Warehouses and machine shops want to pick parts from racks and machine tables along a route, next to people and without a fixed robot cell at each stop. They already run mobile vehicles. They need a six-axis collaborative robot arm on a pedestal, with a jaw gripper and a depth camera that finds the parts, delivered as one unit that bolts to the vehicle.

The vehicle gives six M10 bolts in two rows, 280 mm apart and at 200 mm pitch. It also gives 48 V DC fused at 32 A, 24 V DC for lights, a two-wire serial bus, two switched safety feeds and USB for the camera. The unit carries the vehicle's two radio aerials, a status light seen from all round, and a stop button near each end. Tools fit ISO 9409-1-80-6-M8. The arm must also fit customers' existing bases, which have six M10 on a 210 mm circle.

The maker builds automation equipment. It machines, fabricates, paints and assembles in-house, and can buy castings, forgings, pressings, mouldings, composites, printed parts, circuit boards and drive components.

| Target | Value |
|---|---|
| Volume | 1500 a year |
| Load at the tool face, gripper included | 20 kg over the whole reach, moving or waiting |
| Reach, base axis to last wrist axis | 1750 mm |
| Gripped parts | up to 8 kg, 50 to 80 mm wide |
| Speed: base and shoulder / elbow / wrist | 120 / 150 / 210 °/s |
| Travel, base and wrist joints | a full turn each way |
| Repeatability | ±0.15 mm |
| Mass, complete | 125 kg at most |
| Pedestal with fittings, moving cables excepted | 480 x 760 mm, 300 mm high at most |
| Arm sealing | IP65 |
| Average power | 500 W at most |
| Safety | ISO 10218-1, ISO/TS 15066 |
| Works cost | 11 000 dollars at most |

---

**What 20 kg at 1750 mm asks**

The load alone puts 20 x 9.81 x 1.75 = 343 N m on the shoulder when the arm is stretched level. I estimate that the arm's own weight doubles that, to about 680 N m. The elbow carries 20 x 9.81 x 0.888 = 174 N m from the load and about 280 in all. At the first wrist joint the lever to the tool face is 0.222 m, so the load gives 44 N m, and about 50 with the wrist's weight. Bent so, the wrist also holds the tool face 0.222 - 0.159 = 0.063 m further out, which adds 12 N m at shoulder and elbow. About 690, 290 and 50 N m thus size the drives.

**Six joints in three sizes, and a fourth to come**

A wrist whose three axes meet at a point is easier to compute, but it needs joints of several shapes. I offset the axes, so that every joint is the same kind of T-shaped module: a barrel with the drive and a branch that holds a neighbouring link. Base and shoulder share a large size, the elbow has a medium one, and the three wrist joints share a small one. Six tailored joints would save some mass, but the cost aim favours sharing: 3000 large and 4500 small joints a year. The shoulder must leave the large size, as shown below, which then counts 1500.

The reach is 862 + 728.7 + 159.3 = 1750 mm. The upper arm runs 245 mm beside the base axis and the forearm 41.7 mm, so the folded tubes pass with 203.3 - 69 - 53 = 81 mm between them.

**Gears without backlash, and a hole through the middle**

A planetary gear with 3 arc minutes of play would let the tool wander 1.5 mm at full reach. I choose strain wave gears with a built-in crossed roller bearing, which also carries the link. With the toothed ring as output the ratio is 101.

| | Needed | Gear, average / peak | Brake x 101 |
|---|---|---|---|
| Shoulder | 690 N m | 484 / 738 | 1212 |
| Elbow | 290 | 281 / 433 | 606 |
| Wrist | 50 | 64 / 107 | 151 |

The shoulder moves the full load on its peak torque only. Where the arm waits far out, its brakes hold it. The brief asks for more, so the shoulder must get a fourth, larger joint that bears 1.1 x 690 = 760 N m lastingly, as half of the 690 is my estimate, at the price of mass and of a size used once. The elbow needs a larger gear too, for 1.1 x 290 = 320 N m. The large size's Ø170 gear would bear that but does not fit the elbow's Ø154 barrel, so the housing must grow with it.

Frameless 48 V motors sit on hollow shafts. At 120 °/s the large one turns at 120 / 6 x 101 = 2020 rpm. At the gear's peak it gives 738 / 101 = 7.3 N m, or 9.7 with a gear efficiency of 0.75, and its own peak is 16.4. The medium and small motors need 5.7 and 1.4 N m by the same sum, and peak at 8.6 and 2.5.

A cable tube fixed to the output runs back through the shaft. It leads the wiring through the joint and brings the output's angle to the rear. Both absolute encoders are therefore read there, on one dowelled carrier. One step of the 20 bit output encoder is 0.01 mm at full reach.

**Tubes for stiffness**

Stress hardly matters in the arm; sag does. In the upper arm, a 6061 tube of Ø138 x 4 and 571 mm long lets the tool sink 0.7 mm under 20 kg. The forearm's Ø106 x 3 tube in its place would give 2.1 mm. Carbon tubes would be lighter, but the cost aim rules them out.

Welding would soften the 6061-T6, so turned flares are bonded into the tubes over 30 mm. A shoulder peak of 738 N m asks about 1.8 MPa of that bond. Four Ø5 cross pins a lap back it up, reamed through both pieces after curing.

**One connection everywhere**

Links join by a spigot in a socket, with a clocking pin and a ring of radial countersunk screws. This needs no outside flange and can be undone from outside. The screws clamp only once they have closed the play, so that is 0.01 mm a side as drawn, and at most 0.04 in the large ring's H7 and js6 fits. With 10 kN a screw and friction of 0.1, the large ring holds 20 x 10 x 0.1 x 0.085 = 1.7 kN m against 738 N m.

**Castings and mouldings at this volume**

Housings, elbow bend and foot are A356-T6 in gravity dies. Pressure dies would cost too much for a few thousand pieces a year, and milling from solid would waste most of the block. Sand cores form the hollows of housings and bend, as the thick collars behind the sockets are undercut. Bores and seats are machined. The caps are moulded in PC-ABS. Shafts are turned from 42CrMo4 and ground; motor carriers, end shields and output flanges are turned from 6061.

**Keeping water out**

A face seal closes each turning gap. A stretched rubber band covers the radial screws, an O-ring seals each flare's shoulder, and a foam gasket lies under each cap, whose screws have sealing heads.

**Stopping beside people**

Each drive board carries a second controller that reads the output encoder and the phase currents itself. One safety feed supplies the brake coils, the other the gate drivers. Cutting either closes the brakes, and cutting the second also removes the torque, whatever the firmware does. Behind the tool face a spoked flexure with strain gauges measures contact forces.

**Wiring inside, camera outside**

Supply and bus run from board to board through the hollow joints. In a large joint 213 mm of loose wire takes a full turn, 1690° a metre. The camera's USB cable runs outside in a Ø42 conduit on swivelling rings, so it can be changed without opening a joint. Its loops are cut for full turns of base and wrists, and so stand well clear of the arm. They could catch a person, so the camera's plug has no locking screws, and the controller stops the arm when the camera drops out. The rings and the tool fitting must let go at a light pull too. How light has to be found by trial, as the conduit's own swing must not free them.

**Gripper**

A bought two-jaw actuator presses with 130 N lasting on each side. With friction of 0.5 on rubber pads that holds 130 N, against 78 N for 8 kg. Its 50 mm stroke gives openings from 44 to 94 mm.

**A pedestal that hides its bolts**

The vehicle's bolts lie 280 mm apart, so I put the walls outside them, at 330 mm. The bolts go through a floor frame inside, and a ratchet reaches them through a hatch. A frame of extrusions would need panels and many joints; laser-cut S235 plates, bent and welded, are cheaper here. The aluminium top plate gives the foot a flat seat. At 690 N m its worst bolt sees 2 x 690 / (6 x 0.105) = 2.2 kN.

**Assembly and service**

Each drive is built as a unit on the bench, lowered into its housing from the cap side and screwed from the mouth. Output, read heads and board follow. Links are then joined from the base outward, plugging the harness at each joint, and then the caps go on. Gripper, camera and conduit follow. Set screws hold the code rings, so a joint comes apart without breaking their seats.

**Check against the brief**

The model that follows still lacks the larger shoulder joint, the larger elbow gear with its housing, the stronger gripper with its supply, a flexure that yields more sideways and a conduit that lets go. They hold up its release.

- Load: missed as a lasting load. Stretched level with the wrist bent outward, the shoulder moves it only briefly and gently, with 738 - 690 = 48 N m left for acceleration. By my estimate its average rating reaches to about 1250 mm; further out the brakes must hold a waiting arm. The elbow's 290 N m exceed its average rating of 281, hence the larger gear. The wrist's 50 N m hold for a load centred at the tool face; centred 100 mm further out, 20 kg ask about 65 N m, just over its average rating; if the buyer has such loads, this gear must grow as well.
- Reach: met, 1750 mm.
- Gripped parts: met in width, 44 to 94 mm. Missed in hold: it depends on clean pads, and 130 N is only 1.7 times the weight. A stronger actuator is needed, sized for twice the moving load on oily parts, and a tool supply to match, as the present one takes all of its 24 V, 1 A. As that can crush a hand, it must close gently to the part's width, and its pinch needs a check.
- Finding parts: to be tested. The lenses look past the gripper 67 mm beside the tool axis, so its body and open plates hide part of the view on that side. If trials lose parts there, the camera must sit further out or tilt.
- Speeds: to be tested for each joint alone at its average torque, as the windings at full speed already give 42 to 43 V against the 48 V supply. Missed by all together, as the shoulder then draws 28 of the 32 A. Missed with 20 kg stretched level: lifting it at 120 °/s would take 690 x 2.09 / (0.75 x 48), about 40 A. Will the buyer accept less speed in these two cases, or give a stronger supply? For that the base connector, full at 4 x 8 = 32 A, and the bus behind it must grow too.
- Travel: missed in part. The base and wrist drives turn fully, but the first wrist joint can pass the forearm, and the second the first one's housing, only with the camera's hood turned aside: the hood's far corner lies 161 mm from the tool axis, the forearm's tube 106 and that housing 102. The conduit's Ø51 sleeve beside the Ø114 tool housing already reaches 57 + 51 = 108 mm, so a smaller hood would not cure this. The controller would have to turn the hood aside before either joint passes. At the very ends the conduit bends tighter than it should, so the controller could accept no working points there. The buyer has still to be asked about both; if they are refused, the wrist's 159.3 mm offsets must grow past 161 + 57 = 218 mm, and the conduit needs wider loops.
- Repeatability: to be tested.
- Mass: not yet shown, with 104 kg budgeted; a sum of the pieces comes nearer 112, leaving 13 for the larger shoulder, the elbow's gear with its housing and the stronger gripper together, which must still be weighed.
- Pedestal: met, about 422 x 686 mm over fittings and 266 high with the aerials, against 480 x 760 and 300.
- Interfaces: met at the vehicle's bolts, the foot's 210 mm circle and the ISO tool face. But the base connector stands 10 mm below the foot: unless existing bases have an opening for it and its plug, which the buyer must tell, it has to move. The vehicle's lines are met: 48 V, safety feeds and serial pair in that connector's 12 ways, 24 V in the M12 socket, USB and two aerial leads beside them. So are the light, a band round all sides, and the stop buttons, one at a corner of each end.
- IP65: to be tested. The foot has no gasket to its base, where a soft one would loosen the bolts. The connector plate closes the arm just above, on a 1 mm rubber gasket that eight screws press.
- Power: to be tested; 500 W is the budget, and the controller plans the moves for it.
- Safety standards: missed as yet. 100 N sideways strains the gauges by only about 5.6 microstrain, so side forces are the hard case. The flexure must yield more sideways, the conduit must come free when it catches a person, the safety functions must be shown to reach PL d, and contact forces must be measured before the arm runs beside people.
- Volume: not yet shown. Dies and moulds suit 1500 arms a year, but the hours for machining and assembling 9000 joints must be summed.
- Cost: not costed; bought parts and hours must be priced against the 11 000 dollars before release. Shared joints, gravity dies, aluminium tubes and the sheet pedestal serve it; the fourth joint size, the larger elbow gear and the stronger gripper go against it.

Two more weak spots: the shoulder stops where the upper arm would meet the top plate, and the large castings may hide voids in the mouth flange, so the first ones are X-rayed.

design.py (build123d, millimetres) builds the pieces and their assembly, and ends with product, the parts list, where each made piece names the folder of its shop programs. Its other words: bodies: what moves as one, the first standing still; joins: how the copies of a body hold; joints: a tree, each at 0 in the pose drawn; couples: gears, screws, belts and cables; order: each copy with the way it comes from, and how far; show: about six seconds of the product at work; stands: false if it is held, hung or bolted down; mounted: what a wall, door or bench holds; yearly: how many are made in a year; spec: the ratings, loads, sizes and flows of such a product; drives: what moves each axis; tools: tool points with their payload; unit: two parts of one bought reducer or screw; harnesses: wires and cables with their ends, holds and runs, cut to length; tolerances: datums, sizes and fits that matter, by piece. Part 1 of 4:

FILE: design.py
"""Six-axis collaborative arm, 20 kg and 1750 mm, on the tower of a mobile base, with a jaw gripper and a camera."""

import math
from collections import namedtuple
from dataclasses import dataclass
from functools import cache

from build123d import *


# ---------------------------------------------------------------- axes and pose
SHOULDER_HEIGHT = 236.3  # mounting face to axis 2
UPPER_ARM = 862.0  # axis 2 to axis 3
FOREARM = 728.7  # axis 3 to axis 4
WRIST_SIDE = 201.0  # axis 1 to axis 5, sideways
WRIST_STEP = 159.3  # axis 4 to axis 6
TOOL_FACE = 154.3  # axis 5 to the tool face
ARM_LEAN, ELBOW_FOLD, TOOL_TURN = 32, 30, 8  # upper arm from upright, between the tubes, jaws about axis 6
RATIO = 101  # flexspline held, toothed ring driven
GAP = 1  # between a housing and the link that turns on it
STOCK = 1.5  # left on castings for machining
GLUE_GAP = 0.1  # round a flare in its tube
SPIGOT_PLAY = 0.01  # round a spigot in its socket; so little that the radial screws clamp the two together
SHRINK, PIN_FIT = 0.04, 0.02  # interference of a hub on the rotor shaft; interference or play of a dowel
PIN_FLOAT = 1  # of two dowels that locate a piece, the second stands in a slot so much longer than wide

# ---------------------------------------------------------------- threads
PITCH = {2: 0.4, 2.5: 0.45, 3: 0.5, 4: 0.7, 5: 0.8, 6: 1.0, 8: 1.25, 10: 1.5, 16: 2.0}
CLEAR = {2: 2.4, 2.5: 2.9, 3: 3.4, 4: 4.5, 5: 5.5, 6: 6.6, 8: 9.0, 10: 11.0}
CAP_HEAD = {2: 3.8, 2.5: 4.5, 3: 5.5, 4: 7, 5: 8.5, 6: 10, 8: 13, 10: 16}  # ISO 4762
BUTTON_HEAD = {3: (5.7, 1.65), 4: (7.6, 2.2)}  # ISO 7380
CONE_HEAD, CONE_SUNK = 2.24, 0.3  # ISO 10642: diameters across, and how far it lies under the face
KEY = {2: 1.5, 2.5: 2, 3: 2.5, 4: 3, 5: 4, 6: 5, 8: 6, 10: 8}
SINK = {2.5: 5, 3: 6.2, 4: 8, 5: 9.5, 6: 11, 8: 14.5, 10: 18}  # counterbores


@dataclass(frozen=True)
class Size:
    """One size of joint. Its origin is where barrel and branch meet; z points to the cap, x along the branch."""

    name: str
    r: float  # barrel
    wall: float
    out: float  # origin to the mouth
    branch: float  # origin to the branch's end
    blend: float  # between barrel and branch
    band: tuple  # seam band: width, thickness
    socket_r: float  # takes the spigot of the next piece
    radial: tuple  # screws round a socket: count, thread, length
    pin: float  # clocking pin
    seam: float  # bore of the O-ring between a socket's end and a flare
    mouth: float  # flange that the gear seats on
    seal: tuple  # face seal: inner and outer radius
    rim: tuple  # cap's rim: height on the axis, slant
    crown: tuple  # cap's top: height on the axis, slant, edge radius
    posts: tuple  # standoffs and cap screws: count, first angle, radius, thread, lower and upper length
    gear: tuple  # frame size, outer ring radius and height, flexspline rim, output ring radius
    bolts: tuple  # screws of the gear's fixed side: thread, radius, length
    keep: tuple  # two screws that keep the gear on the motor carrier on the bench: thread, radius, length
    output: tuple  # screws of its output side: thread, radius, length
    cam: tuple  # wave generator's width, half diagonal of a roller, depth of the output's pilot
    motor: tuple  # outside, stack, length over windings, air gap diameter, rotor bore, bare rim, slots
    carrier: tuple  # barrel radius, front plate, shield thickness
    waist: tuple  # lightens the carrier: radius, and the land left at each end
    bearing: tuple  # of the rotor shaft: bore, outside, width
    tail: tuple  # bearing of the cable tube's rear end, in the rotor shaft
    lip: tuple  # grease seal: shaft, outside, width
    tube: tuple  # cable tube: outside, wall, the shaft's bore round it
    brake: tuple  # radius, height, N m
    lead: tuple  # hole for the motor leads: radius on the shield, diameter
    plugs: tuple  # board's sockets: hollow side, branch side and brake from the axis, the motor's as x and y
    data: tuple  # its sockets for the data pair: hollow side from the axis, branch side as x and y
    block: tuple  # heat block under the bridge: x from and to; y of the shelf's tip, the foot's two sides; its two screws
    reader: tuple  # carrier of the read heads: its foot's two radii; angles from its middle to dowels, screws and ends; the screws' length
    bundle: float  # harness through the hollow shaft
    rating: tuple  # the gear's limits for average and peak N m, degrees a second, the motor's lasting N m
    grams: tuple  # outer ring, output ring, rollers, flexspline, wave generator, stack, windings, rotor, brake

    depth = property(lambda s: s.band[0] + 2)  # of a socket
    seat_r = property(lambda s: s.r - s.band[1])  # under the band
    face_z = property(lambda s: -s.out - GAP)  # output face
    gear_z = property(lambda s: -s.out + s.mouth)
    flex_z = property(lambda s: s.gear_z + s.gear[2])
    carrier_z = property(lambda s: s.flex_z + s.gear[3])
    pitch_r = property(lambda s: s.gear[0] * 1.27)
    pilot_r = property(lambda s: round(s.pitch_r + 2.8))
    boss_z = property(lambda s: s.face_z + s.cam[2] - 0.5)  # end of the output flange's pilot
    cam_z = property(lambda s: s.face_z + s.cam[2] + 2)
    flex_r = property(lambda s: s.bolts[1] - s.bolts[0])  # inside of the flexspline's rim
    head = property(lambda s: (s.motor[2] - s.motor[1]) / 2)  # end winding
    stack_z = property(lambda s: s.carrier_z + s.carrier[1] + 1.5 + s.head)
    shield_z = property(lambda s: s.stack_z + s.motor[1] + s.head + 4)
    brake_z = property(lambda s: s.shield_z + s.carrier[2])
    ring_z = property(lambda s: s.brake_z + s.brake[1] + 1)
    board_z = property(lambda s: s.brake_z + s.posts[4])
    post_z = property(lambda s: s.board_z + BOARD_T + s.posts[5])
    board_r = property(lambda s: s.posts[2] + 5)
    race = property(lambda s: ring_thickness(s.bearing))
    shaft_end = property(lambda s: s.ring_z + RING_T)
    slow_z = property(lambda s: s.shaft_end + 1)  # the output's code ring
    tube_z = property(lambda s: (s.face_z - s.depth + 1.5, s.slow_z + RING_T + 0.5))
    tube_bore = property(lambda s: s.tube[0] - 2 * s.tube[1])


LARGE = Size(
    "Large", r=96, wall=5.5, out=121, branch=123, blend=10, band=(16, 3), socket_r=85, radial=(20, 6, 20), pin=4, seam=180,
    mouth=14, seal=(88.5, 92.5), rim=(76, 15), crown=(114, 4, 13), posts=(6, 30, 82, 4, 35, 40),
    gear=(40, 85, 30, 7, 67.5), bolts=(6, 79, 55), keep=(4, 79, 40), output=(8, 61, 25), cam=(16, 6, 4), motor=(115, 50, 63, 87, 72, 2.8, 24),
    carrier=(68, 14, 9), waist=(), bearing=(50, 65, 7), tail=(35, 44, 5), lip=(55, 68, 8), tube=(37, 3, 42), brake=(46, 24, 12), lead=(51, 10),
    plugs=(52, 60, 58, (-10, 50)), data=(30, (70, 18)), block=((1, 27), (31, 47, 76), ((14, 52), (14, 70))), reader=((47, 58), (13, 22, 28), 25),
    bundle=7, rating=(484, 738, 120, 8.2), grams=(1990, 1690, 150, 570, 700, 1390, 330, 690, 780))
MEDIUM = Size(
    "Medium", r=77, wall=5, out=97, branch=99, blend=7, band=(14, 3), socket_r=67, radial=(18, 5, 14), pin=4, seam=142,
    mouth=12, seal=(71.6, 74), rim=(60, 16), crown=(96, 4, 11), posts=(6, 30, 65, 4, 30, 40),
    gear=(32, 71, 25, 6, 55), bolts=(5, 66, 45), keep=(4, 66, 35), output=(6, 50, 20), cam=(13, 5, 3), motor=(115, 25, 38, 87, 72, 2.8, 24),
    carrier=(71, 11, 9), waist=(63, 14.5), bearing=(40, 52, 7), tail=(25, 32, 4), lip=(45, 55, 7), tube=(27, 3, 30), brake=(46, 19, 6), lead=(51, 10),
    plugs=(40, 52, 46, (-10, 41)), data=(23, (61, 18)), block=((5, 27), (22, 47, 65), ((10.5, 59.5), (21.5, 59.5))), reader=((47, 58), (13, 22, 28), 25),
    bundle=4, rating=(281, 433, 150, 4.3), grams=(1170, 955, 85, 350, 380, 590, 330, 367, 620))
SMALL = Size(
    "Small", r=57, wall=4, out=77, branch=WRIST_STEP - 77 - GAP, blend=11, band=(12, 2.5), socket_r=49, radial=(12, 4, 12), pin=3, seam=104,
    mouth=9, seal=(51.5, 54.5), rim=(36, 24), crown=(73, 6, 9), posts=(3, 60, 44, 3, 25, 30),
    gear=(20, 45, 19.5, 4, 35), bolts=(3, 42, 35), keep=(2.5, 41.3, 25), output=(3, 31, 12), cam=(9, 3.2, 3), motor=(70, 18, 28, 51, 40, 2, 18),
    carrier=(46, 7, 7), waist=(39, 11), bearing=(25, 37, 7), tail=(15, 21, 4), lip=(30, 40, 5), tube=(17, 3, 19), brake=(27, 14, 1.5), lead=(30.5, 6),
    plugs=(28, 30, 33, (-4, 30.5)), data=(16, (40, 9)), block=((4, 18), (17, 27.5, 44), ((11, 30.5), (11, 39.5))), reader=((28, 37), (18, 31, 39), 16),
    bundle=4, rating=(64, 107, 210, 1.25), grams=(342, 266, 22, 80, 100, 160, 110, 90, 160))

GEAR_SCREWS, OUTPUT_SCREWS = 12, 16  # in the gear's two circles, as its catalogue has them
OUTPUT_FIRST = 15 / 4  # the first of the output's screws, from the clocking pin
MOTOR_AT, BRAKE_AT, TIE_AT = 120, 240, 270  # where their leads come up, and the bus is tied
BOARD_T, NOTCH_W = 1.6, 9
PEG_D, PEG_AT = 1.8, (-4.8, -8.2)  # locates a Mega-Fit header, from its middle
CAP_WALL, CAP_BEAD, CAP_DRAFT = 2.5, (1.5, 4), 1.5
CAP_RIB, CAP_PLAY = (1.6, 2.2, 5), 0.4  # ribs that centre a cap: thick, wide and deep in the housing's bore; their play
GASKET_T, GASKET_SET, GASKET_W = 3, 2, 4  # free, squeezed, wide; the stack under the cap strays by 0.25
SEAL_GROOVE, SEAL_SQUEEZE, SPRING_H = 2.5, 0.7, 1.5
BAND_STRETCH = 0.022  # a seam band's bore under its seat; it is drawn into the seat
PIN_OUT = 1.3  # a clocking pin beyond its spigot
RING_T, READ_GAP, SET_SCREW = 3, 0.5, (2, 6)  # code rings
READER_AT, READER_SPREAD, READER_REACH = 305, 15, 9  # the middle of the read heads' carrier; each head from it; their screws beyond the motor's track
READER_W, READER_T, READER_NOSE, READER_TAIL = 11, 2.5, 2.5, 6.5  # a read head; its ends, beyond the track and behind the screws
READER_SCREW, READER_PEG, READER_PITCH = (2, 6), (2, 2.5, 4), 6.6  # its pegs: diameter, length, behind the screws; both pairs stand so far apart
READER_DOWEL, READER_PLAY, READER_HOLE = (3, 8), 0.8, 9  # the carrier's dowels; its room to brake and code ring; the board's hole for a head's plug
SPLINES, SPLINE = 12, (3, 1.2)  # on a brake's hub: count; width, height
TUBE_FIT = 0.05  # interference of the cable tube in the output flange
SHELF_T, GAP_PAD = 4.5, (2, 1.5)  # heat block's shelf; the pad on it, free and squeezed: the faced block, the standoffs and the pad stray by 0.35 together

# ---------------------------------------------------------------- electrics
# bus: a board's sockets on the hollow and the branch side; plug, wire and lasting amps of the motor; amps of the brake, and of the bus beyond the joint
# The windings give 0.25, 0.2 and 0.14 N m an amp, and so 43, 42 and 42 V at the crest between two leads at full speed.
Wiring = namedtuple("Wiring", "bus plug wire amps brake onward")
WIRING = {"Large": Wiring(("Mini-Fit 2x5", "Mini-Fit 2x5"), "Mega-Fit 2x3", "AWG14", 33, 0.4, 32),
          "Medium": Wiring(("Micro-Fit 2x4", "Mini-Fit 2x5"), "Mega-Fit 2x3", "AWG16", 22, 0.3, 15),
          "Small": Wiring(("Micro-Fit 2x4", "Micro-Fit 2x4"), "JST VH 3", "AWG18", 9, 0.15, 12)}
BRAKE_FEED, GATE_FEED = "+48V_SAFE_A", "+48V_SAFE_B"  # each from a safety relay of its own in the controller
BUS_PINS = {socket: (*["+48V"] * share, BRAKE_FEED, *["GND"] * share, GATE_FEED) for socket, share in (("Mini-Fit 2x5", 4), ("Micro-Fit 2x4", 3))}
DATA_PLUG, DATA_PINS, PAIR_D = "JST GH 2", ("BUS_A", "BUS_B"), 1.5  # the RS-485 pair has plugs of its own; its bore in a grommet
MOTOR_PINS = {"Mega-Fit 2x3": "UVWUVW", "JST VH 3": "UVW"}
BRAKE_PINS, WRIST_RAIL = ("+48V_BRAKE", "BRAKE"), "+48V_WRISTS"  # both behind fuses
TOOL_PINS = ("TOOL_A", "TOOL_B", "IN_1", "IN_0", "+24V", "OUT_1", "OUT_0", "GND")
GAUGE_RAIL, MONITOR_RAIL = "+3V3_GAUGES", "+3V3_MONITOR"
READERS = {"Motor reader": ("JST GH 5", ("+3V3", "GND", "SELECT_0", "SCK_0", "DATA_0")),  # plugs of two sizes, so that they can't be swapped
           "Output reader": ("JST GH 6", (MONITOR_RAIL, "GND", "SELECT_1", "SCK_1", "DATA_1"))}
GAUGE_PINS = (GAUGE_RAIL, "GND", *[f"BRIDGE_{k}{pole}" for k in range(1, 9) for pole in "PN"])

# ---------------------------------------------------------------- tubes and bend
UPPER_TUBE, FORE_TUBE = (138, 4), (106, 3)  # outside, wall
LAP, LAP_CUT, RIM_W = 30, 0.4, 13  # bonded length in a tube, what is bored out of its wall there; width of a flare's rim
LAP_PIN, LAP_PINS, LAP_PIN_AT = (5, 10), 4, 20  # cross pins that back the bond, pressed through tube and flare, flush under the straps
SEAM_CORD, SEAM_GROOVE = 2, (2.5, 1.6)  # the O-ring in a flare's shoulder; its groove's width and depth
Flare = namedtuple("Flare", "name size tube collar cone")
SHOULDER_FLARE = Flare("Shoulder flare", LARGE, UPPER_TUBE, 7, 38)
ELBOW_FLARE = Flare("Elbow flare", MEDIUM, UPPER_TUBE, 9, 11)
FOREARM_FLARE = Flare("Forearm flare", MEDIUM, FORE_TUBE, 12, 32)
WRIST_FLARE = Flare("Wrist flare", SMALL, FORE_TUBE, 5, 5)
ARM_SIDE = LARGE.branch + GAP + LARGE.out  # axis 1 to the upper arm's axis
BEND_IN = ARM_SIDE - (WRIST_SIDE - WRIST_STEP) - MEDIUM.out - GAP  # corner to the elbow's output
BEND_OUT, BEND_R = 96, 80  # corner to the forearm, centre line
UPPER_SPAN = UPPER_ARM - LARGE.branch - MEDIUM.branch
FORE_SPAN = FOREARM - BEND_OUT - SMALL.branch
BRACKET_T, BRACKET_W, BRACKET_REACH, BRACKET_TAB, BRACKET_PITCH, BRACKET_IN = 1.5, 8, 16, 24, 12, 8

# ---------------------------------------------------------------- foot and tool end
FOOT_D, FOOT_H = 245, SHOULDER_HEIGHT - LARGE.out - GAP
FOOT_RIM, FOOT_CONE, FOOT_SEAT, FOOT_POCKET, POCKET_R = 4, 86, 14, 22, 107.5
FOOT_PCD, FOOT_BOLTS, FOOT_FIRST = 210, 6, 40
FOOT_DOWELS = (30, 150)  # from the first bolt; not opposite, so that the foot goes on one way only
FOOT_RECESS, FOOT_BORE, PLATE_T, PLATE_SCREWS, PLATE_SCREW_R = (92.5, 9.8), 83.5, 3, 8, 88
PLATE_GASKET = (1, 0.8)  # between connector plate and foot: free, squeezed
CONNECTOR_Z = FOOT_RECESS[1] - PLATE_GASKET[1] - PLATE_T  # the connector plate's underside
FLANGE_D, FLANGE_PCD, FLANGE_RECESS, FLANGE_PIN = 100, 80, (50, 6), 8  # ISO 9409-1-80-6-M8
TOOL_END, TOOL_LEDGE, FLEXURE_T = -147, (-117.5, -127), 9
FLEXURE_R, FLEXURE_RIM, FLEXURE_HUB, SPOKE_W = 50.5, 39, 23, 8
FLEXURE_Z = TOOL_LEDGE[1] - FLEXURE_T
RING_Z, RING_GROOVE = -142.5, (48, 4)  # O-ring: height, the groove's root radius and width
TOOL_SOCKET_Z, TOOL_SOCKET_AT, TOOL_BOARD_R = -104, 90, 45
TOOL_PLUGS = {"bus": (33, 0), "io": (0, 14), "gauge": (-22, -14), "data": (14, -15)}
GAUGE_AT, GAUGE_R, GAUGE_L = (-30, 0), 24.5, 3  # the leads; the gauges' middle at a spoke's root, and their length along it

# ---------------------------------------------------------------- gripper, camera, conduit (origin: the tool face)
HOOD_T, HOOD_FRONT, HOOD_X, HOOD_LIP, HOOD_CORNER = 3, -88, (-25, 135), 48, 6
TAB_X, TAB_Y, TAB_SLANT, TAB_L, TAB_HOLE = -52, (-38, 18), 60, 58, 32
COUPLING_D, COUPLING_T, GRIPPER_PCD = 98, 16, 68
COUPLING_PIN = (FLANGE_PIN, 10, 6, 9)  # DIN 6321 form C: diameter and length of the head, and of the pressed shank
GRIPPER_TOP, GRIPPER_END = -HOOD_T - COUPLING_T, -153
JAW, JAW_Y, JAW_TRAVEL = (26, 24, 16), 24, (-11, 14)
RACK = (6, 42, 4)  # on each jaw, inside the gripper
FINGER, FINGER_Z = (30, 40, 13), -161
FINGER_PIN = (4, 10)  # two dowels to the jaw and two to the plate take the moment of a grip at the plate's end
PLATE, PLATE_Y, PAD_T = (225, 51, 8), 38, 5
PAD_SCREWS = [(-95, -12), (95, -12), (-95, -39), (95, -39), (0, -39)]
CAMERA, CAMERA_AT, CAMERA_PITCH = (124, 29, 26), (68, -67), 95
CONDUIT_D, STRAP, FITTING_L = 42, (24, 3), 62
FITTING_SLANT, FITTING_TURN = 45, 30  # the pedestal's elbow fitting, and how it is clocked
CAMERA_CABLE, CLAMP_H, CLAMP_Z = 4.5, 6, 85
HOLDER_OFF = 36  # tube to the conduit's axis

# ---------------------------------------------------------------- pedestal
PEDESTAL_H, HALF_W, HALF_L = 250, 165, 335
STOP_CORNER, PLAIN_CORNER = 62, 30
TOP_T, LIGHT, DECK_T, FLOOR_T, SHEET_T = 15, (12, 10), 8, 6, 3
DECK_Z = PEDESTAL_H - TOP_T - LIGHT[1] - DECK_T
FACET_Z, FACET_TIP, STOP_Z, STOP_HOLE, TOP_EDGE = (155, 125), (1, 1.2), 187, 22.3, 1.5
AERIAL, AERIAL_STUD, AERIAL_Y = (100, 16), 28, 255
FITTING_AT, PORT_AT, LIGHT_LEAD = (100, 150), (60, 60), (0, HALF_L - 12)


def turn(angle):
    return Rot(0, 0, angle)


def polar(r, angle, z=0):
    return (r * math.cos(math.radians(angle)), r * math.sin(math.radians(angle)), z)


FLIP = Rot(180, 0, 0)
UP = (Align.CENTER, Align.CENTER, Align.MIN)
DOWN = (Align.CENTER, Align.CENTER, Align.MAX)


# ================================================================ shared features
def corners(points):
    """The points of an outline; a third number is a chamfer at that corner."""
    out = []
    for k, p in enumerate(points):
        if len(p) == 2:
            out.append(p)
            continue
        for q in (points[k - 1], points[(k + 1) % len(points)]):
            f = p[2] / math.dist(p[:2], q[:2])
            out.append((p[0] + (q[0] - p[0]) * f, p[1] + (q[1] - p[1]) * f))
    return out


def half_section(points):
    """A sketch of (radius, z) points, to revolve about Z."""
    with BuildSketch(Plane.XZ) as section:
        with BuildLine():
            Polyline(*corners(points), close=True)
        make_face()
    return section.sketch


def ring_section(r0, r1, z0, z1, edge=0):
    return [(r, z, edge) if edge else (r, z) for r, z in ((r0, z0), (r1, z0), (r1, z1), (r0, z1))]


def turned(points):
    with BuildPart() as part:
        revolve(half_section(points), Axis.Z)
    return part.part


def strip(plane, centre_line, thickness, radius):
    """The section of bent sheet along a centre line, with that inner bend radius."""
    with BuildSketch(plane) as section:
        with BuildLine():
            FilletPolyline(*centre_line, radius=radius + thickness / 2)
        trace(line_width=thickness)
    return section.sketch


# Like holes: each place's +z points out of the face. sink: a counterbore's diameter and depth. cone: a countersink's diameter.
Holes = namedtuple("Holes", "places d depth tap thread sink reamed pitch cone through", defaults=(0, 0, None, False, 0, 0, False))


def tapped(places, size, thread, through=False, pitch=0, sink=None):
    p = pitch or PITCH[size]
    return Holes(places, round((size - p) * 20) / 20, thread + (3.5 if through else 3) * p, size, thread, sink, pitch=pitch, through=through)


def clearance(places, size, depth, sunk=0):
    return Holes(places, CLEAR[size], depth + 1, sink=(SINK[size], sunk) if sunk else None)


def countersunk(places, size, depth):
    return Holes(places, CLEAR[size], depth + 1, cone=round(CONE_HEAD * size + 2 * CONE_SUNK, 2))


def reamed(places, d, depth):
    return Holes(places, d, depth, reamed=True)


def circle(count, r, z, first=0, under=False):
    return [Pos(polar(r, first + 360 * k / count, z)) * (FLIP if under else Location()) for k in range(count)]


def around(count, r, z, first=0):
    return [turn(first + 360 * k / count) * Pos(r, 0, z) * Rot(0, 90, 0) for k in range(count)]


def drill(*groups):
    """Cuts the holes out of the part that is being built."""
    for h in groups:
        steps = ([(h.sink[0] / 2, -h.sink[1])] if h.sink else []) + ([(h.tap / 2, -h.thread)] if h.tap else []) + [(h.d / 2, -h.depth)]
        points, z = [(0, 0.5)], 0.5
        for r, end in steps:
            points, z = points + [(r, z), (r, end)], end
        if h.cone:
            points[1:2] = [(h.cone / 2 + 0.5, 0.5), (h.d / 2, (h.d - h.cone) / 2)]
        tool = turned(points + [(0, z - 0.3 * h.d)])
        with Locations(*h.places):
            add(tool, mode=Mode.SUBTRACT)


Slot = namedtuple("Slot", "place wide depth")  # it lies along the place's x


def dowel_seats(places, d, depth):
    """A reamed hole for the first of two dowels, and for the second a slot along the line between them."""
    first, second = places
    along = Plane(second.position, x_dir=second.position - first.position, z_dir=Plane(second).z_dir)
    return reamed([first], d + PIN_FIT, depth), Slot(along.location, d + PIN_FIT, depth)


def slot_outline(slot):
    with BuildSketch(Plane(slot.place)) as outline:
        SlotOverall(slot.wide + PIN_FLOAT, slot.wide)
    return outline.sketch


def cut_slot(slot):
    extrude(slot_outline(slot), amount=slot.depth, dir=-Plane(slot.place).z_dir, mode=Mode.SUBTRACT)


def threads_of(*groups):
    point = lambda place, z: [round(v, 3) for v in (place * Pos(0, 0, z)).position]
    return [{"male": False, "d": h.tap, "pitch": h.pitch or PITCH[h.tap], "from": point(p, 0), "to": point(p, -h.thread)} for h in groups for p in h.places]


# ---------------------------------------------------------------- socket and spigot: the connection between any two modules
def socket_holes(s, mouth=Location()):
    count, size, _ = s.radial
    places = [mouth * p for p in around(count, s.seat_r, -s.band[0] / 2, 180 / count)]
    return countersunk(places, size, s.seat_r - s.socket_r)


def socket_keyway(s):
    """Width, depth, reach and corner radius of the clocking pin's keyway; it ends inside the land that the face seal runs on."""
    corner = 0.3 * s.pin + 0.4
    return s.pin + 0.1, s.pin * 1.5 + 0.5, corner + PIN_OUT - 0.2, corner


def cut_keyway(s, mouth):
    wide, deep, reach, corner = socket_keyway(s)
    with BuildPart(mode=Mode.PRIVATE) as cutter:
        with BuildSketch():
            RectangleRounded(2 * reach, wide, corner)
        extrude(amount=-deep)
    with Locations(mouth * Pos(s.socket_r, 0, 0)):
        add(cutter.part, mode=Mode.SUBTRACT)


def cut_socket(s, mouth):
    """Bore, band seat, screw holes and keyway behind an end face; the place's +z points out of it."""
    bore = turned([(0, 1), (s.socket_r + 1.5, 1), (s.socket_r, -0.5), (s.socket_r, -s.depth), (0, -s.depth)])
    seat = turned(ring_section(s.seat_r, s.r + 2, -s.band[0], 1))
    with Locations(mouth):
        add([bore, seat], mode=Mode.SUBTRACT)
    cut_keyway(s, mouth)
    drill(socket_holes(s, mouth))


def socket_collar(s):
    """The thick wall that a casting has round a socket."""
    inner, z = s.socket_r - 2.5, -s.depth - 3
    return turned([(inner, 20), (inner, z), (s.r + 3, z - (s.r + 3 - inner) * 0.8), (s.r + 3, 20)])


def spigot_r(s):
    return s.socket_r - SPIGOT_PLAY


def pin_length(s):
    return 2 * s.pin + 2


def spigot_holes(s, z):
    """The threads and the pin hole of a spigot that reaches down from z."""
    count, size, length = s.radial
    thread = length - (s.seat_r - s.socket_r) + 1.5
    return (tapped(around(count, spigot_r(s), z - s.band[0] / 2, 180 / count), size, thread),
            reamed(around(1, spigot_r(s), z - s.pin), s.pin - PIN_FIT, pin_length(s) - PIN_OUT + 0.5))


# ================================================================ joint: housing, cap and seals
def branch_place(s):
    return Pos(s.branch, 0, 0) * Rot(0, 90, 0)


def slanted(height, angle):
    """A place on the axis whose plane rises toward the branch."""
    return Pos(0, 0, height) * Rot(0, -angle, 0)


def housing_skin(s, more=0):
    """Barrel and branch, blended; more: what stands on beyond mouth and branch."""
    with BuildPart() as skin:
        with Locations((0, 0, -s.out - more)):
            Cylinder(s.r, s.out + more + 2 * s.r, rotation=(0, 0, 180), align=UP)
        Cylinder(s.r - 1, s.branch + more, rotation=(0, 90, 0), align=UP)
        fillet([e for e in skin.edges() if e.geom_type not in (GeomType.CIRCLE, GeomType.LINE)], s.blend)
    return skin.part


def housing_room(s):
    """The hollow as cast."""
    inner, seat, bore = s.r - s.wall, s.gear[1] - STOCK, s.gear[4] + 2 - STOCK
    floor, top = s.gear_z + STOCK, s.gear_z + 7
    with BuildPart() as room:
        Cylinder(inner - 1, s.branch + 15, rotation=(0, 90, 0), align=UP)
        with Locations(branch_place(s)):
            add(socket_collar(s), mode=Mode.SUBTRACT)
        revolve(half_section([(0, -s.out - 15), (bore, -s.out - 15), (bore, floor), (seat, floor, 1), (seat, top),
                              (inner, top + inner - seat), (inner, 2.2 * s.r), (0, 2.2 * s.r)]), Axis.Z)
    return room.part


def gear_screw_holes(s):
    return clearance(circle(GEAR_SCREWS, s.bolts[1], -s.out, 15, under=True), s.bolts[0], s.mouth, s.bolts[0] + 0.5)


def gear_pin_place(s, z):
    return circle(1, s.keep[1], z, 90, under=True)


def gear_pin_hole(s):
    """Clocks the drive unit, so that its screw holes and its board's posts stand right; it has play, as the gear's seat centres the unit."""
    return Holes(gear_pin_place(s, -s.out), s.pin + 0.3, s.mouth + 1)


GEAR_SEAT_H = 16  # bored behind the mouth


def make_housing(s):
    bore = s.gear[4] + 2
    with BuildPart() as housing:
        add(housing_skin(s))
        split(bisect_by=Plane(slanted(*s.rim)), keep=Keep.BOTTOM)
        add(housing_room(s), mode=Mode.SUBTRACT)
        revolve(half_section([(0, -s.out - 1), (bore, -s.out - 1), (bore, s.gear_z), (s.gear[1] + 0.02, s.gear_z),
                              (s.gear[1] + 0.02, s.gear_z + GEAR_SEAT_H), (0, s.gear_z + GEAR_SEAT_H)]), Axis.Z, mode=Mode.SUBTRACT)
        revolve(half_section(ring_section(*s.seal, -s.out - 1, -s.out + SEAL_GROOVE)), Axis.Z, mode=Mode.SUBTRACT)
        drill(gear_screw_holes(s), gear_pin_hole(s))
        cut_socket(s, branch_place(s))
    return housing.part


def cap_rim(s):
    return slanted(*s.rim) * Pos(0, 0, GASKET_SET)


def cap_body(s, inset=0):
    """The cap as a solid, or with inset the room in it; both run on below the rim."""
    radius = lambda z: s.r - inset - (z - s.rim[0]) * math.tan(math.radians(CAP_DRAFT))
    low, high = s.rim[0] - 40, s.crown[0] + 15
    with BuildPart() as body:
        with Locations((0, 0, low)):
            Cone(radius(low), radius(high), high - low, align=UP)
        split(bisect_by=Plane(slanted(*s.crown[:2])).offset(-inset), keep=Keep.BOTTOM)
        fillet(body.faces().filter_by(GeomType.PLANE).sort_by(Axis.Z)[-1].edges(), s.crown[2] - inset)
    return body.part


def post_places(s, z):
    count, first, r = s.posts[:3]
    return circle(count, r, z, first)


def cap_wells(s, floor, grow=0):
    """The wells for the cap screws' heads, with their flared mouths; grow: what is added round them."""
    size, wells = s.posts[3], []
    for place in post_places(s, s.post_z):
        crown = s.crown[0] + place.position.X * math.tan(math.radians(s.crown[1])) - s.post_z
        root, neck, flare = SINK[size] / 2 + 0.2 + grow, crown - 0.8 * size - grow / 2, size + 3
        r = root + 0.025 * neck
        wells.append(place * turned([(0, floor), (root, floor), (r, neck), (r + flare, neck + flare), (0, neck + flare)]))
    return wells


def cap_rib(s, angle):
    """It stands on the cap's wall, and its tip enters the housing's bore."""
    (thick, wide, deep), r = CAP_RIB, s.r - s.wall - CAP_PLAY
    rim = s.rim[0] + polar(r, angle)[0] * math.tan(math.radians(s.rim[1]))
    tip, root = rim - deep, rim + GASKET_SET + 3.5
    with BuildPart() as rib:
        with BuildSketch(Plane.XY.offset(tip)), Locations(turn(angle) * Pos(r - wide, 0)):
            Rectangle(20, thick, align=(Align.MIN, Align.CENTER))
        extrude(amount=s.crown[0] + 12 - tip, taper=-0.6)
        revolve(half_section([(r - 1.5, tip - 1), (r - 0.1, tip + 2.5), (r + 0.05, root), (r + 30, root), (r + 30, tip - 1)]), Axis.Z, mode=Mode.SUBTRACT)
        add(cap_body(s, CAP_WALL / 2), mode=Mode.INTERSECT)
    return rib.part


def make_cap(s):
    outside, ribs = cap_body(s), [cap_rib(s, angle) for angle in (0, 120, 240)]
    bosses, wells = cap_wells(s, 0, 1.8), cap_wells(s, CAP_WALL)  # the bosses bear on the standoffs
    with BuildPart() as bead:
        add(cap_body(s, -CAP_BEAD[0]))
        split(bisect_by=Plane(cap_rim(s)).offset(CAP_BEAD[1]), keep=Keep.BOTTOM)
        chamfer(bead.faces().filter_by(GeomType.PLANE).sort_by(Axis.Z)[-1].edges(), 1)
    with BuildPart() as room:
        add(cap_body(s, CAP_WALL))
        add(bosses, mode=Mode.SUBTRACT)
    with BuildPart() as cap:
        add([outside, bead.part])
        split(bisect_by=Plane(cap_rim(s)), keep=Keep.TOP)
        add(room.part, mode=Mode.SUBTRACT)
        add(ribs)
        add(wells, mode=Mode.SUBTRACT)
        with Locations(*post_places(s, s.post_z)):
            Cylinder(CLEAR[s.posts[3]] / 2, 3 * CAP_WALL, mode=Mode.SUBTRACT)
    return cap.part


def gasket_ovals(s):
    """Half axes of the gasket's outer and inner edge."""
    return [(r / math.cos(math.radians(s.rim[1])), r) for r in (s.r + 0.3, s.r + 0.3 - GASKET_W)]


def make_gasket(s):
    outer, inner = gasket_ovals(s)
    with BuildPart() as gasket:
        with BuildSketch():
            Ellipse(*outer)
            Ellipse(*inner, mode=Mode.SUBTRACT)
        extrude(amount=GASKET_T)
    return gasket.part


def band_section(s):
    bore = round(s.seat_r * (1 - BAND_STRETCH), 1)
    return [(bore, -s.band[0], 1), (s.r, -s.band[0], 0.5), (s.r, 0, 0.5), (bore, 0, 1.5)]


def make_band(s):
    return turned(band_section(s))


def make_face_seal(s):
    """It lies in the housing's groove, shut in and squeezed by the end of the next link; its lip is drawn solid."""
    (inner, outer), lip, floor = s.seal, s.face_z - SEAL_SQUEEZE, SEAL_GROOVE - s.out
    bore, rim = inner + 0.3, outer + 0.3  # it grips the groove's outer wall, and has room to swell inward
    return turned([(bore, floor), (bore, -s.out), (inner + 0.6, lip), (outer - 0.8, lip), (rim, -s.out), (rim, floor, 0.4)])


# ================================================================ joint: strain wave gear with its crossed roller bearing, bought
def roller_centre(s):
    return s.gear[4] + 0.5, s.gear_z + s.gear[2] / 2


def gear_through_holes(s):
    return clearance(circle(GEAR_SCREWS, s.bolts[1], s.carrier_z, 15), s.bolts[0], s.gear[2] + s.gear[3])


def keep_places(s, z):
    return circle(2, s.keep[1], z, under=True)


def keep_holes(s):
    return clearance(keep_places(s, s.gear_z), s.keep[0], s.gear[2] + s.gear[3], s.keep[0] + 0.5)


def make_outer_ring(s):
    (r, z), v = roller_centre(s), s.cam[1]
    with BuildPart() as ring:
        revolve(half_section([(r + 0.3, s.gear_z), (s.gear[1], s.gear_z, 0.8), (s.gear[1], s.flex_z), (r + 0.3, s.flex_z),
                              (r + 0.3, z + v - 0.3), (r + v, z), (r + 0.3, z - v + 0.3)]), Axis.Z)
        drill(gear_through_holes(s), keep_holes(s), reamed(gear_pin_place(s, s.gear_z), s.pin - PIN_FIT, pin_length(s) / 2 + 0.5))
    return ring.part


def output_threads(s):
    return tapped(circle(OUTPUT_SCREWS, s.output[1], s.face_z, OUTPUT_FIRST, under=True), s.output[0], 2 * s.output[0] + 1)


def make_output_ring(s):
    """Toothed ring and inner race in one; the teeth are left plain."""
    (r, z), v, outer, teeth = roller_centre(s), s.cam[1], s.gear[4], s.pitch_r + 0.15
    step, end = s.cam_z + s.cam[0], s.flex_z - 1
    with BuildPart() as ring:
        revolve(half_section([(s.pilot_r, s.face_z, 0.5), (outer, s.face_z, 0.5), (outer, z - v + 0.5), (r - v, z), (outer, z + v - 0.5), (outer, end),
                              (teeth + 1.5, end), (teeth + 1.5, step), (teeth, step), (teeth, s.face_z + s.cam[2]), (s.pilot_r, s.face_z + s.cam[2])]), Axis.Z)
        drill(output_threads(s))
    return ring.part


def make_rollers(s):
    (r, z), d = roller_centre(s), s.cam[1] * math.sqrt(2)
    count = 2 * int(math.pi * (r - s.cam[1]) / (d + 0.4))
    with BuildPart() as rollers:
        with Locations(*[turn(360 * k / count) * Pos(r, 0, z) * Rot(0, 45 if k % 2 else -45, 0) for k in range(count)]):
            Cylinder(d / 2 - 0.05, d - 0.4)
    return rollers.part


def make_flexspline(s):
    r, wall, z = s.pitch_r, 0.8, s.flex_z + 0.5
    with BuildPart() as hat:
        revolve(half_section([(r - wall, s.cam_z), (r, s.cam_z), (r, z), (s.flex_r, z), (s.flex_r, s.flex_z), (s.gear[1] - 0.2, s.flex_z),
                              (s.gear[1] - 0.2, s.carrier_z), (s.flex_r, s.carrier_z, 0.4), (s.flex_r, z + wall), (r - wall, z + wall)]), Axis.Z)
        drill(gear_through_holes(s), keep_holes(s))
    return hat.part


def cam_seat_r(s):
    return s.bearing[0] / 2 + 1


def make_wave_generator(s):
    """The cam with its thin ball bearing; its oval is drawn round."""
    outer, wide, bore = s.pitch_r - 0.9, s.cam[0], cam_seat_r(s) - SHRINK / 2
    ball, z0, z1 = wide * 0.24, s.cam_z, s.cam_z + wide
    track = outer - ball - 1
    with BuildPart() as cam:
        revolve(half_section(ring_section(bore, outer, z0, z1, 0.4)), Axis.Z)
        revolve(half_section(ring_section(track - ball * 0.7, track + ball * 0.7, z0, z1)), Axis.Z, mode=Mode.SUBTRACT)
        with Locations((0, 0, (z0 + z1) / 2)), PolarLocations(track, 23):
            Sphere(ball)
    return cam.part


# ================================================================ joint: frameless motor, brake, bearings, encoders, bought
def make_stator(s):
    outside, stack, _, gap_d, _, _, slots = s.motor
    with BuildPart() as stator:
        revolve(half_section(ring_section(gap_d / 2, outside / 2, s.stack_z, s.stack_z + stack, 0.4)), Axis.Z)
        with Locations((0, 0, s.stack_z)), PolarLocations(gap_d / 2, slots):
            Box(2.4, 1.2, stack, align=UP, mode=Mode.SUBTRACT)
    return stator.part


def make_windings(s):
    outside, stack, _, gap_d, _, rim, slots = s.motor
    inner, outer = gap_d / 2 + 1.3, outside / 2 - rim
    with BuildPart() as windings:
        for root, way in ((s.stack_z, -1), (s.stack_z + stack, 1)):
            end = root + way * s.head
            revolve(half_section([(inner, root), (outer, root), (outer, end, 1.5), (inner, end, 1.5)]), Axis.Z)
            with Locations((0, 0, end)), PolarLocations((inner + outer) / 2, slots, start_angle=180 / slots):
                Box(outer - inner + 2, 1, 1.5 * s.head, mode=Mode.SUBTRACT)
    return windings.part


def make_rotor(s):
    _, stack, _, gap_d, bore, _, slots = s.motor
    outer = gap_d / 2 - 0.6
    with BuildPart() as rotor:
        revolve(half_section(ring_section(bore / 2, outer, s.stack_z - 2, s.stack_z + stack + 2, 0.4)), Axis.Z)
        with Locations((0, 0, s.stack_z - 2)), PolarLocations(outer, slots * 7 // 6 // 2 * 2):
            Box(outer - bore / 2, 0.5, stack + 4, align=UP, mode=Mode.SUBTRACT)
    return rotor.part


def ring_thickness(bearing):
    return round((bearing[1] - bearing[0]) * 0.16, 1)


def raceway(r, wide):
    return [(r, 0.3 * wide), (r - 0.1 * wide, 0.4 * wide), (r - 0.1 * wide, 0.6 * wide), (r, 0.7 * wide)]


def make_inner_race(bearing):
    bore, _, wide = bearing
    land = bore / 2 + ring_thickness(bearing)
    return turned([(bore / 2, 0, 0.3), (land, 0, 0.3), *raceway(land, wide), (land, wide, 0.3), (bore / 2, wide, 0.3)])


def make_outer_race(bearing):
    """With its balls and seals as one ring."""
    (bore, outside, wide), race = bearing, ring_thickness(bearing)
    inner, step = bore / 2 + race + 0.05, outside / 2 - race
    return turned([(inner, 0.4), (step, 0.4), (step, 0), (outside / 2, 0, 0.3), (outside / 2, wide, 0.3), (step, wide), (step, wide - 0.4), (inner, wide - 0.4),
                   *reversed(raceway(inner, wide))])


def make_wave_spring(s):
    """As fitted; it stands 3 high when free, and its waves are drawn as a plain ring."""
    z = s.boss_z - s.bearing[2]
    return turned(ring_section(s.bearing[1] / 2 - s.race, s.bearing[1] / 2 - 0.4, z - SPRING_H, z))


def make_grease_seal(s):
    shaft, outside, wide = s.lip
    r0, r1, z = shaft / 2 - 0.3, outside / 2 + 0.15, s.carrier_z - 2  # lip and rim are drawn into what they press on
    return turned([(r1, z), (r1, z + wide, 0.4), (r0 + 0.6, z + wide), (r0 + 0.6, z + 2), (r0, z + 1), (r0 + 1.6, z + 0.4), (r0 + 1.8, z + wide - 1.4), (r1 - 1.4, z + wide - 1.4), (r1 - 1.4, z)])


def brake_holes(s):
    size = s.posts[3]
    return clearance(circle(3, s.brake[0] - size - 0.5, s.brake_z + s.brake[1], 60), size, s.brake[1], size + 0.5)


def brake_disc(s):
    """Radius of the friction disc, and its two faces."""
    top = s.brake_z + s.brake[1] * 0.8
    return s.brake[0] - 2 * s.posts[3] - 1.2, top - 2, top


def make_brake(s):
    """Coil, springs, armature and cover plate."""
    (disc, low, high), bore, z, top = brake_disc(s), s.bearing[1] / 2 - s.race, s.brake_z, s.brake_z + s.brake[1]
    with BuildPart() as brake:
        revolve(half_section([(bore, z), (s.brake[0], z, 0.5), (s.brake[0], top, 0.5), (bore, top), (bore, high + 0.1), (disc + 0.4, high + 0.1),
                              (disc + 0.4, low - 0.1), (bore, low - 0.1)]), Axis.Z)
        revolve(half_section(ring_section(s.brake[0] - 0.5, s.brake[0], low - 2.4, low - 2)), Axis.Z, mode=Mode.SUBTRACT)  # the armature's air gap
        drill(brake_holes(s))
    return brake.part


def hub_seat_r(s):
    return s.bearing[0] / 2 - 0.5


def splined(s, play=0):
    """The outline of the brake's hub, or with play of the disc's bore."""
    hub, (wide, high) = s.bearing[0] / 2 + s.race, SPLINE
    with BuildSketch() as outline:
        Circle(hub + play)
        with PolarLocations(hub, SPLINES):
            Rectangle(2 * (high + play), wide + play)
    return outline.sketch


def make_brake_hub(s):
    outline, relief = splined(s), 2
    with BuildPart() as hub:
        extrude(Pos(0, 0, s.brake_z + relief) * outline, amount=s.ring_z - s.brake_z - relief)
        with Locations((0, 0, s.brake_z)):
            Cylinder(s.bearing[0] / 2 + s.race, relief, align=UP)
            Cylinder(hub_seat_r(s) - SHRINK / 2, s.ring_z - s.brake_z, align=UP, mode=Mode.SUBTRACT)
    return hub.part


def make_brake_disc(s):
    """It floats on the hub's splines, so that the springs clamp it without loading the shaft's bearings."""
    (r, low, high), bore = brake_disc(s), splined(s, 0.04)
    with BuildPart() as disc:
        with BuildSketch(Plane.XY.offset(low)):
            Circle(r)
            add(bore, mode=Mode.SUBTRACT)
        extrude(amount=high - low)
    return disc.part


def tracks(s):
    """Radii at which the motor's and the output's code rings are read."""
    output = s.tube[0] / 2 + 5
    return output + 7.5, output


CodeRing = namedtuple("CodeRing", "seat outer z")


def code_rings(s):
    """The motor's, on the brake's hub, and the output's, on the cable tube's shoulder."""
    fast, slow = tracks(s)
    return CodeRing(hub_seat_r(s), fast + 3, s.ring_z), CodeRing(tube_seats(s)[2], slow + 2.5, s.slow_z)


def set_screw_hole(ring):
    return tapped(around(1, ring.outer, ring.z + RING_T / 2), SET_SCREW[0], ring.outer - ring.seat + 0.2, through=True)


def make_code_ring(ring):
    with BuildPart() as part:
        bore, top = ring.seat + 0.01, ring.z + RING_T
        revolve(half_section([(bore, ring.z), (ring.outer, ring.z, 0.3), (ring.outer, top, 0.3), (bore, top)]), Axis.Z)
        drill(set_screw_hole(ring))
    return part.part


def reader_r(s):
    """Radius of the read heads' screws."""
    return tracks(s)[0] + READER_REACH


def reader_reaches(s):
    """From the screws to the nose, of the motor's and the output's head; the same in all sizes."""
    return [reader_r(s) - track + READER_NOSE for track in tracks(s)]


def reader_screw_places(seat=Location()):
    return [seat * Pos(0, side * READER_PITCH / 2) for side in (-1, 1)]


def reader_peg_places(seat=Location()):
    return reader_screw_places(seat * Pos(READER_PEG[2], 0))


def make_reader(reach):
    """It looks down on its code ring from its nose on -x. One peg is round, and the other relieved along the line between them."""
    (d, length, _), (whole, relieved) = READER_PEG, reader_peg_places()
    with BuildPart() as reader:
        with BuildSketch():
            with Locations((READER_TAIL, 0)):
                RectangleRounded(reach + READER_TAIL, READER_W, 1, align=(Align.MAX, Align.CENTER))
            with Locations(*reader_screw_places()):
                Circle(CLEAR[READER_SCREW[0]] / 2, mode=Mode.SUBTRACT)
        extrude(amount=READER_T)
        with BuildSketch():
            with Locations(relieved):
                Circle(d / 2)
                Rectangle(2 * d, d / 2, mode=Mode.INTERSECT)
            with Locations(whole):
                Circle(d / 2)
        extrude(amount=-length)
    return reader.part


def make_reader_shim():
    """Cut in thicknesses from 0.1 to 1 by 0.1: each ring's face is gauged from its seat, and the shim chosen that gives the head its gap within 0.05."""
    with BuildPart() as shim:
        with BuildSketch():
            with Locations((READER_TAIL, 0)):
                RectangleRounded(READER_TAIL + READER_NOSE, READER_W, 1, align=(Align.MAX, Align.CENTER))
            with Locations(*reader_screw_places(), *reader_peg_places()):
                Circle(CLEAR[READER_SCREW[0]] / 2, mode=Mode.SUBTRACT)
        extrude(amount=READ_GAP)
    return shim.part


def pair_offset(bundle):
    """From the middle of the supply's wires to that of the data pair beside them."""
    return bundle / 2 + PAIR_D

def make_grommet(s):
    """It grips the supply's wires in one bore and the data pair in another, and is turned so that both hang straight at the middle of the joint's travel."""
    r, z = s.tube_bore / 2 + 0.3, s.face_z - s.depth
    with BuildPart() as grommet:
        revolve(half_section([(s.bundle / 2, z - 2, 0.4), (r + 3, z - 2, 0.6), (r + 3, z), (r, z), (r, z + 7, 0.8), (s.bundle / 2, z + 7, 0.4)]), Axis.Z)
        with Locations((-pair_offset(s.bundle), 0, z + 7)):
            Hole(PAIR_D / 2)
    return grommet.part


def make_lead_bush(s):
    """Lines the end shield's hole for the motor's leads; z = 0 is the shield's underside."""
    r, high = s.lead[1] / 2 + 0.15, s.carrier[2] + 2
    return turned([(r - 1, -1), (r + 0.8, -1), (r + 0.8, 0), (r, 0), (r, high, 0.4), (r - 1, high)])


# ================================================================ joint: turned pieces and board
def shaft_fits(s):
    """The radii that are ground: bearing seats (m5), wave generator, seal, brake hub, rotor."""
    return s.bearing[0] / 2 + 0.008, cam_seat_r(s), s.lip[0] / 2, hub_seat_r(s), s.motor[4] / 2 - 0.015


def tail_seat_r(s):
    """The ground bore that the cable tube's bearing is pressed into (N6)."""
    return round(s.tail[1] / 2 * (1 - 0.00055), 3)


def shaft_section(s):
    bore, (journal, cam, land, hub, rotor) = s.tube[2] / 2, shaft_fits(s)
    front, rear, stop = s.boss_z - s.bearing[2], s.shaft_end, s.bearing[0] / 2 + s.race
    cam_end, rotor_z, rotor_end, bearing_z = s.cam_z + s.cam[0], s.stack_z - 2, s.stack_z + s.motor[1] + 2, s.brake_z - s.bearing[2]
    return [(bore, front, 0.5), (journal, front, 0.5), (journal, s.boss_z), (cam, s.boss_z, 0.3), (cam, cam_end), (land, cam_end, 0.6),
            (land, rotor_z - 3), (rotor + 2, rotor_z - 3, 0.4), (rotor + 2, rotor_z), (rotor, rotor_z), (rotor, rotor_end, 0.6), (stop, rotor_end),
            (stop, bearing_z), (journal, bearing_z), (journal, s.brake_z - 0.2), (hub, s.brake_z - 0.2), (hub, rear, 0.3),
            (tail_seat_r(s), rear, 0.3), (tail_seat_r(s), rear - s.tail[2]), (bore, rear - s.tail[2])]


def make_shaft(s):
    """Bored from the solid, true to its journals. With its magnets on, it is balanced in two planes to G2.5."""
    return turned(shaft_section(s))


def carrier_section(s):
    (barrel, plate, _), z, bore = s.carrier, s.carrier_z, s.motor[0] / 2 + 0.025
    flange, ledge, seal = max(barrel, s.gear[1] - 1), s.motor[0] / 2 - s.motor[5] + 1, s.lip[1] / 2
    outside = [(flange, z + plate, 0.5), (barrel, z + plate)] if flange > barrel else []
    return [(seal, z - 2, 0.5), (s.flex_r - 0.02, z - 2, 0.5), (s.flex_r - 0.02, z), (flange, z, 0.5), *outside, (barrel, s.shield_z, 0.5), (bore, s.shield_z, 0.6),
            (bore, s.stack_z), (ledge, s.stack_z), (ledge, z + plate), (seal - 2, z + plate), (seal - 2, z - 2 + s.lip[2]), (seal, z - 2 + s.lip[2])]


def shield_screw_places(s, z):
    return circle(6, (s.motor[0] / 2 + s.carrier[0]) / 2, z, s.posts[1] + 30 if s.posts[0] == 6 else 30)


def carrier_holes(s):
    """For the gear's screws, the two that keep it on, and the end shield's."""
    def front(places, size, thread):
        return tapped(places, size, s.carrier[1], through=True) if s.bolts[1] > s.carrier[0] else tapped(places, size, thread)

    return (front(circle(GEAR_SCREWS, s.bolts[1], s.carrier_z, 15, under=True), s.bolts[0], s.bolts[0] + 4.5), front(keep_places(s, s.carrier_z), s.keep[0], 2 * s.keep[0] + 1.5),
            tapped(shield_screw_places(s, s.shield_z), s.posts[3], 2 * s.posts[3] + 1))


def make_carrier(s):
    with BuildPart() as carrier:
        revolve(half_section(carrier_section(s)), Axis.Z)
        if s.waist:
            r, land = s.waist
            revolve(half_section(ring_section(r, s.r, s.carrier_z + land, s.shield_z - land)), Axis.Z, mode=Mode.SUBTRACT)
        drill(*carrier_holes(s))
    return carrier.part


def shield_section(s):
    seat, spigot, z, floor = s.bearing[1] / 2, s.motor[0] / 2 - 0.01, s.shield_z, s.brake_z - s.bearing[2]
    return [(seat - s.race, z - 2), (spigot, z - 2, 0.5), (spigot, z), (s.board_r, z, 0.5), (s.board_r, s.brake_z, 0.5), (seat, s.brake_z, 0.4), (seat, floor), (seat - s.race, floor)]


def shield_holes(s):
    size, thick = s.posts[3], s.carrier[2]
    brake = [Pos(0, 0, -s.brake[1]) * p for p in brake_holes(s).places]
    dowels, reader = ([turn(READER_AT) * p for p in reader_foot_places(s, angle, s.brake_z)] for angle in s.reader[1][:2])
    return (clearance(shield_screw_places(s, s.brake_z), size, thick), tapped(post_places(s, s.brake_z), size, thick, through=True),
            tapped(brake + reader + block_screw_places(s, s.brake_z), size, thick + 2, through=True), Holes(circle(1, s.lead[0], s.brake_z, MOTOR_AT), s.lead[1], thick + 3),
            reamed(dowels, READER_DOWEL[0] - PIN_FIT, READER_DOWEL[1] / 2 + 0.5))


def make_shield(s):
    with BuildPart() as shield:
        revolve(half_section(shield_section(s)), Axis.Z)
        drill(*shield_holes(s))
    return shield.part


def reader_foot_places(s, angle, z, under=False):
    """Two places on the foot of the read heads' carrier, whose middle lies on +x."""
    return [circle(1, sum(s.reader[0]) / 2, z, side * angle, under)[0] for side in (-1, 1)]


def reader_seats(s):
    """On the carrier, for the motor's and the output's head: each is level with its code ring's face."""
    return [turn(side * READER_SPREAD) * Pos(reader_r(s), 0, ring.z + RING_T) for side, ring in zip((-1, 1), code_rings(s))]


def reader_places(s):
    """The two heads on their shims, in the joint's frame."""
    return [turn(READER_AT) * seat * Pos(0, 0, READ_GAP) for seat in reader_seats(s)]


def reader_shelf(s):
    """Inner radius and underside of the carrier's shelf, which reaches over the brake to the motor's code ring."""
    return code_rings(s)[0].outer + READER_PLAY, s.brake_z + s.brake[1] + READER_PLAY


def reader_carrier_holes(s):
    """For its own two screws; the hole and the slot for its dowels; and on each seat the threads and the pegs' holes."""
    (_, (dowels, bolts, _), length), size, top = s.reader, s.posts[3], s.slow_z + RING_T
    high, on_seats = top - s.brake_z, []
    for seat in reader_seats(s):
        on_seats += [tapped(reader_screw_places(seat), READER_SCREW[0], 4), reamed(reader_peg_places(seat), READER_PEG[0] + PIN_FIT, 4)]
    return (clearance(reader_foot_places(s, bolts, top), size, high, high - length + 2 * size - 1),
            *dowel_seats(reader_foot_places(s, dowels, s.brake_z, under=True), READER_DOWEL[0], READER_DOWEL[1] / 2 + 1), *on_seats)


def make_reader_carrier(s):
    """Dowelled and screwed to the end shield beside the rotor's bearing, it holds both read heads; board, cap and harness don't touch it."""
    (inner, outer), (lip, under), half = s.reader[0], reader_shelf(s), s.reader[1][2]
    bolts, dowel_hole, slot, *on_seats = reader_carrier_holes(s)
    with BuildPart() as carrier:
        for start, seat in zip((-half, 0), reader_seats(s)):
            top = seat.position.Z
            revolve(turn(start) * half_section([(inner, s.brake_z), (outer, s.brake_z), (outer, top), (lip, top), (lip, under), (inner, under)]), Axis.Z, half)
        drill(bolts, dowel_hole, *on_seats)
        cut_slot(slot)
    return carrier.part


def block_screw_places(s, z):
    return [Pos(x, y, z) for x, y in s.block[2]]


def block_top(s):
    return s.board_z - GAP_PAD[1]


def block_outline(s, stock=0):
    """As (y, z): a foot on the end shield, and a shelf that reaches over the brake; stock: what is faced off foot and top."""
    (tip, near, far), foot, top, under = s.block[1], s.brake_z - stock, block_top(s) + stock, block_top(s) - SHELF_T
    return corners([(near, foot), (far, foot), (far, top), (tip, top), (tip, under), (near, under, 3)])


def block_holes(s):
    """The screws are as long as the board's standoffs, and their heads lie under the gap pad."""
    size, high = s.posts[3], block_top(s) - s.brake_z
    return clearance(block_screw_places(s, block_top(s)), size, high, high - s.posts[4] + 2 * size - 1)


def make_heat_block(s):
    """Leads the bridge's heat (13, 6 or 4 W at the lasting current) to the end shield; with its pad 0.8, 1 or 2 K/W."""
    x0, x1 = s.block[0]
    with BuildPart() as block:
        with BuildSketch(Plane.YZ.offset(x0)):
            Polygon(*block_outline(s), align=None)
        extrude(amount=x1 - x0)
        drill(block_holes(s))
    return block.part


def gap_pad_size(s):
    (x0, x1), (tip, _, far), _ = s.block
    return x1 - x0, far - tip, GAP_PAD[0]


def make_gap_pad(s):
    with BuildPart() as pad:
        with Locations((s.block[0][0], s.block[1][0], block_top(s))):
            Box(*gap_pad_size(s), align=Align.MIN)
    return pad.part


def output_section(s):
    back, seat, tube, floor = s.face_z - s.depth, s.bearing[1] / 2 + 0.01, tube_seats(s)[0] - TUBE_FIT / 2, s.boss_z - s.bearing[2] - SPRING_H
    return [(s.tube_bore / 2, back), (spigot_r(s), back, 1), (spigot_r(s), s.face_z, 0.4), (s.pilot_r - 0.02, s.face_z), (s.pilot_r - 0.02, s.boss_z, 0.5),
            (seat, s.boss_z, 0.5), (seat, floor), (tube, floor, 0.4), (tube, s.tube_z[0]), (s.tube_bore / 2, s.tube_z[0])]


def output_holes(s):
    size, r, length = s.output
    sunk = s.depth - length + math.ceil(1.5 * size)
    return (clearance(circle(OUTPUT_SCREWS, r, s.face_z - s.depth, OUTPUT_FIRST, under=True), size, s.depth, sunk), *spigot_holes(s, s.face_z))


def make_output_flange(s):
    with BuildPart() as flange:
        revolve(half_section(output_section(s)), Axis.Z)
        drill(*output_holes(s))
    return flange.part


def tube_seats(s):
    """The radii that are turned on the cable tube: in the output flange, in its bearing (g6, it floats there), in its code ring."""
    return (s.tube[0] - 1 + TUBE_FIT) / 2, s.tail[0] / 2 - 0.008, s.tail[0] / 2 - 0.5


def cable_tube_section(s):
    (front, rear), (plug, journal, ring), r, bore = s.tube_z, tube_seats(s), s.tube[0] / 2, s.tube_bore / 2
    plug_end, journal_end = s.boss_z - s.bearing[2] + 1, s.shaft_end - s.tail[2] - 2
    return [(bore, front), (plug, front, 0.5), (plug, plug_end), (r, plug_end), (r, journal_end), (journal, journal_end), (journal, s.slow_z - 0.5), (journal - 0.15, s.slow_z),
            (ring, s.slow_z), (ring, rear, 0.3), (bore, rear, 0.8)]


def make_cable_tube(s):
    return turned(cable_tube_section(s))


def board_notches(s):
    """Angle and inner end of the notches for the motor's and the brake's leads."""
    return (MOTOR_AT, s.lead[0]), (BRAKE_AT, s.brake[0] + 4)


def board_plugs(s):
    """Where the sockets stand on the board; those of the read heads lie beside their leads."""
    hollow, branch, brake, motor = s.plugs
    return {"hollow": (-hollow, 0), "branch": (branch, 0), "brake": (0, -brake), "motor": motor, "hollow data": (-s.data[0], 0), "branch data": s.data[1]}


def tie_bracket_place(s, z=0):
    """A harness bracket on the board whose underside is at z; its tab stands beside the axis."""
    return turn(TIE_AT) * Pos(BRACKET_REACH + (BRACKET_T + s.bundle) / 2, 0, z + BOARD_T + BRACKET_T) * turn(180) * FLIP


def bracket_screw_places(place, z=0):
    return [place * Pos(0, y * BRACKET_PITCH / 2, z) for y in (-1, 1)]
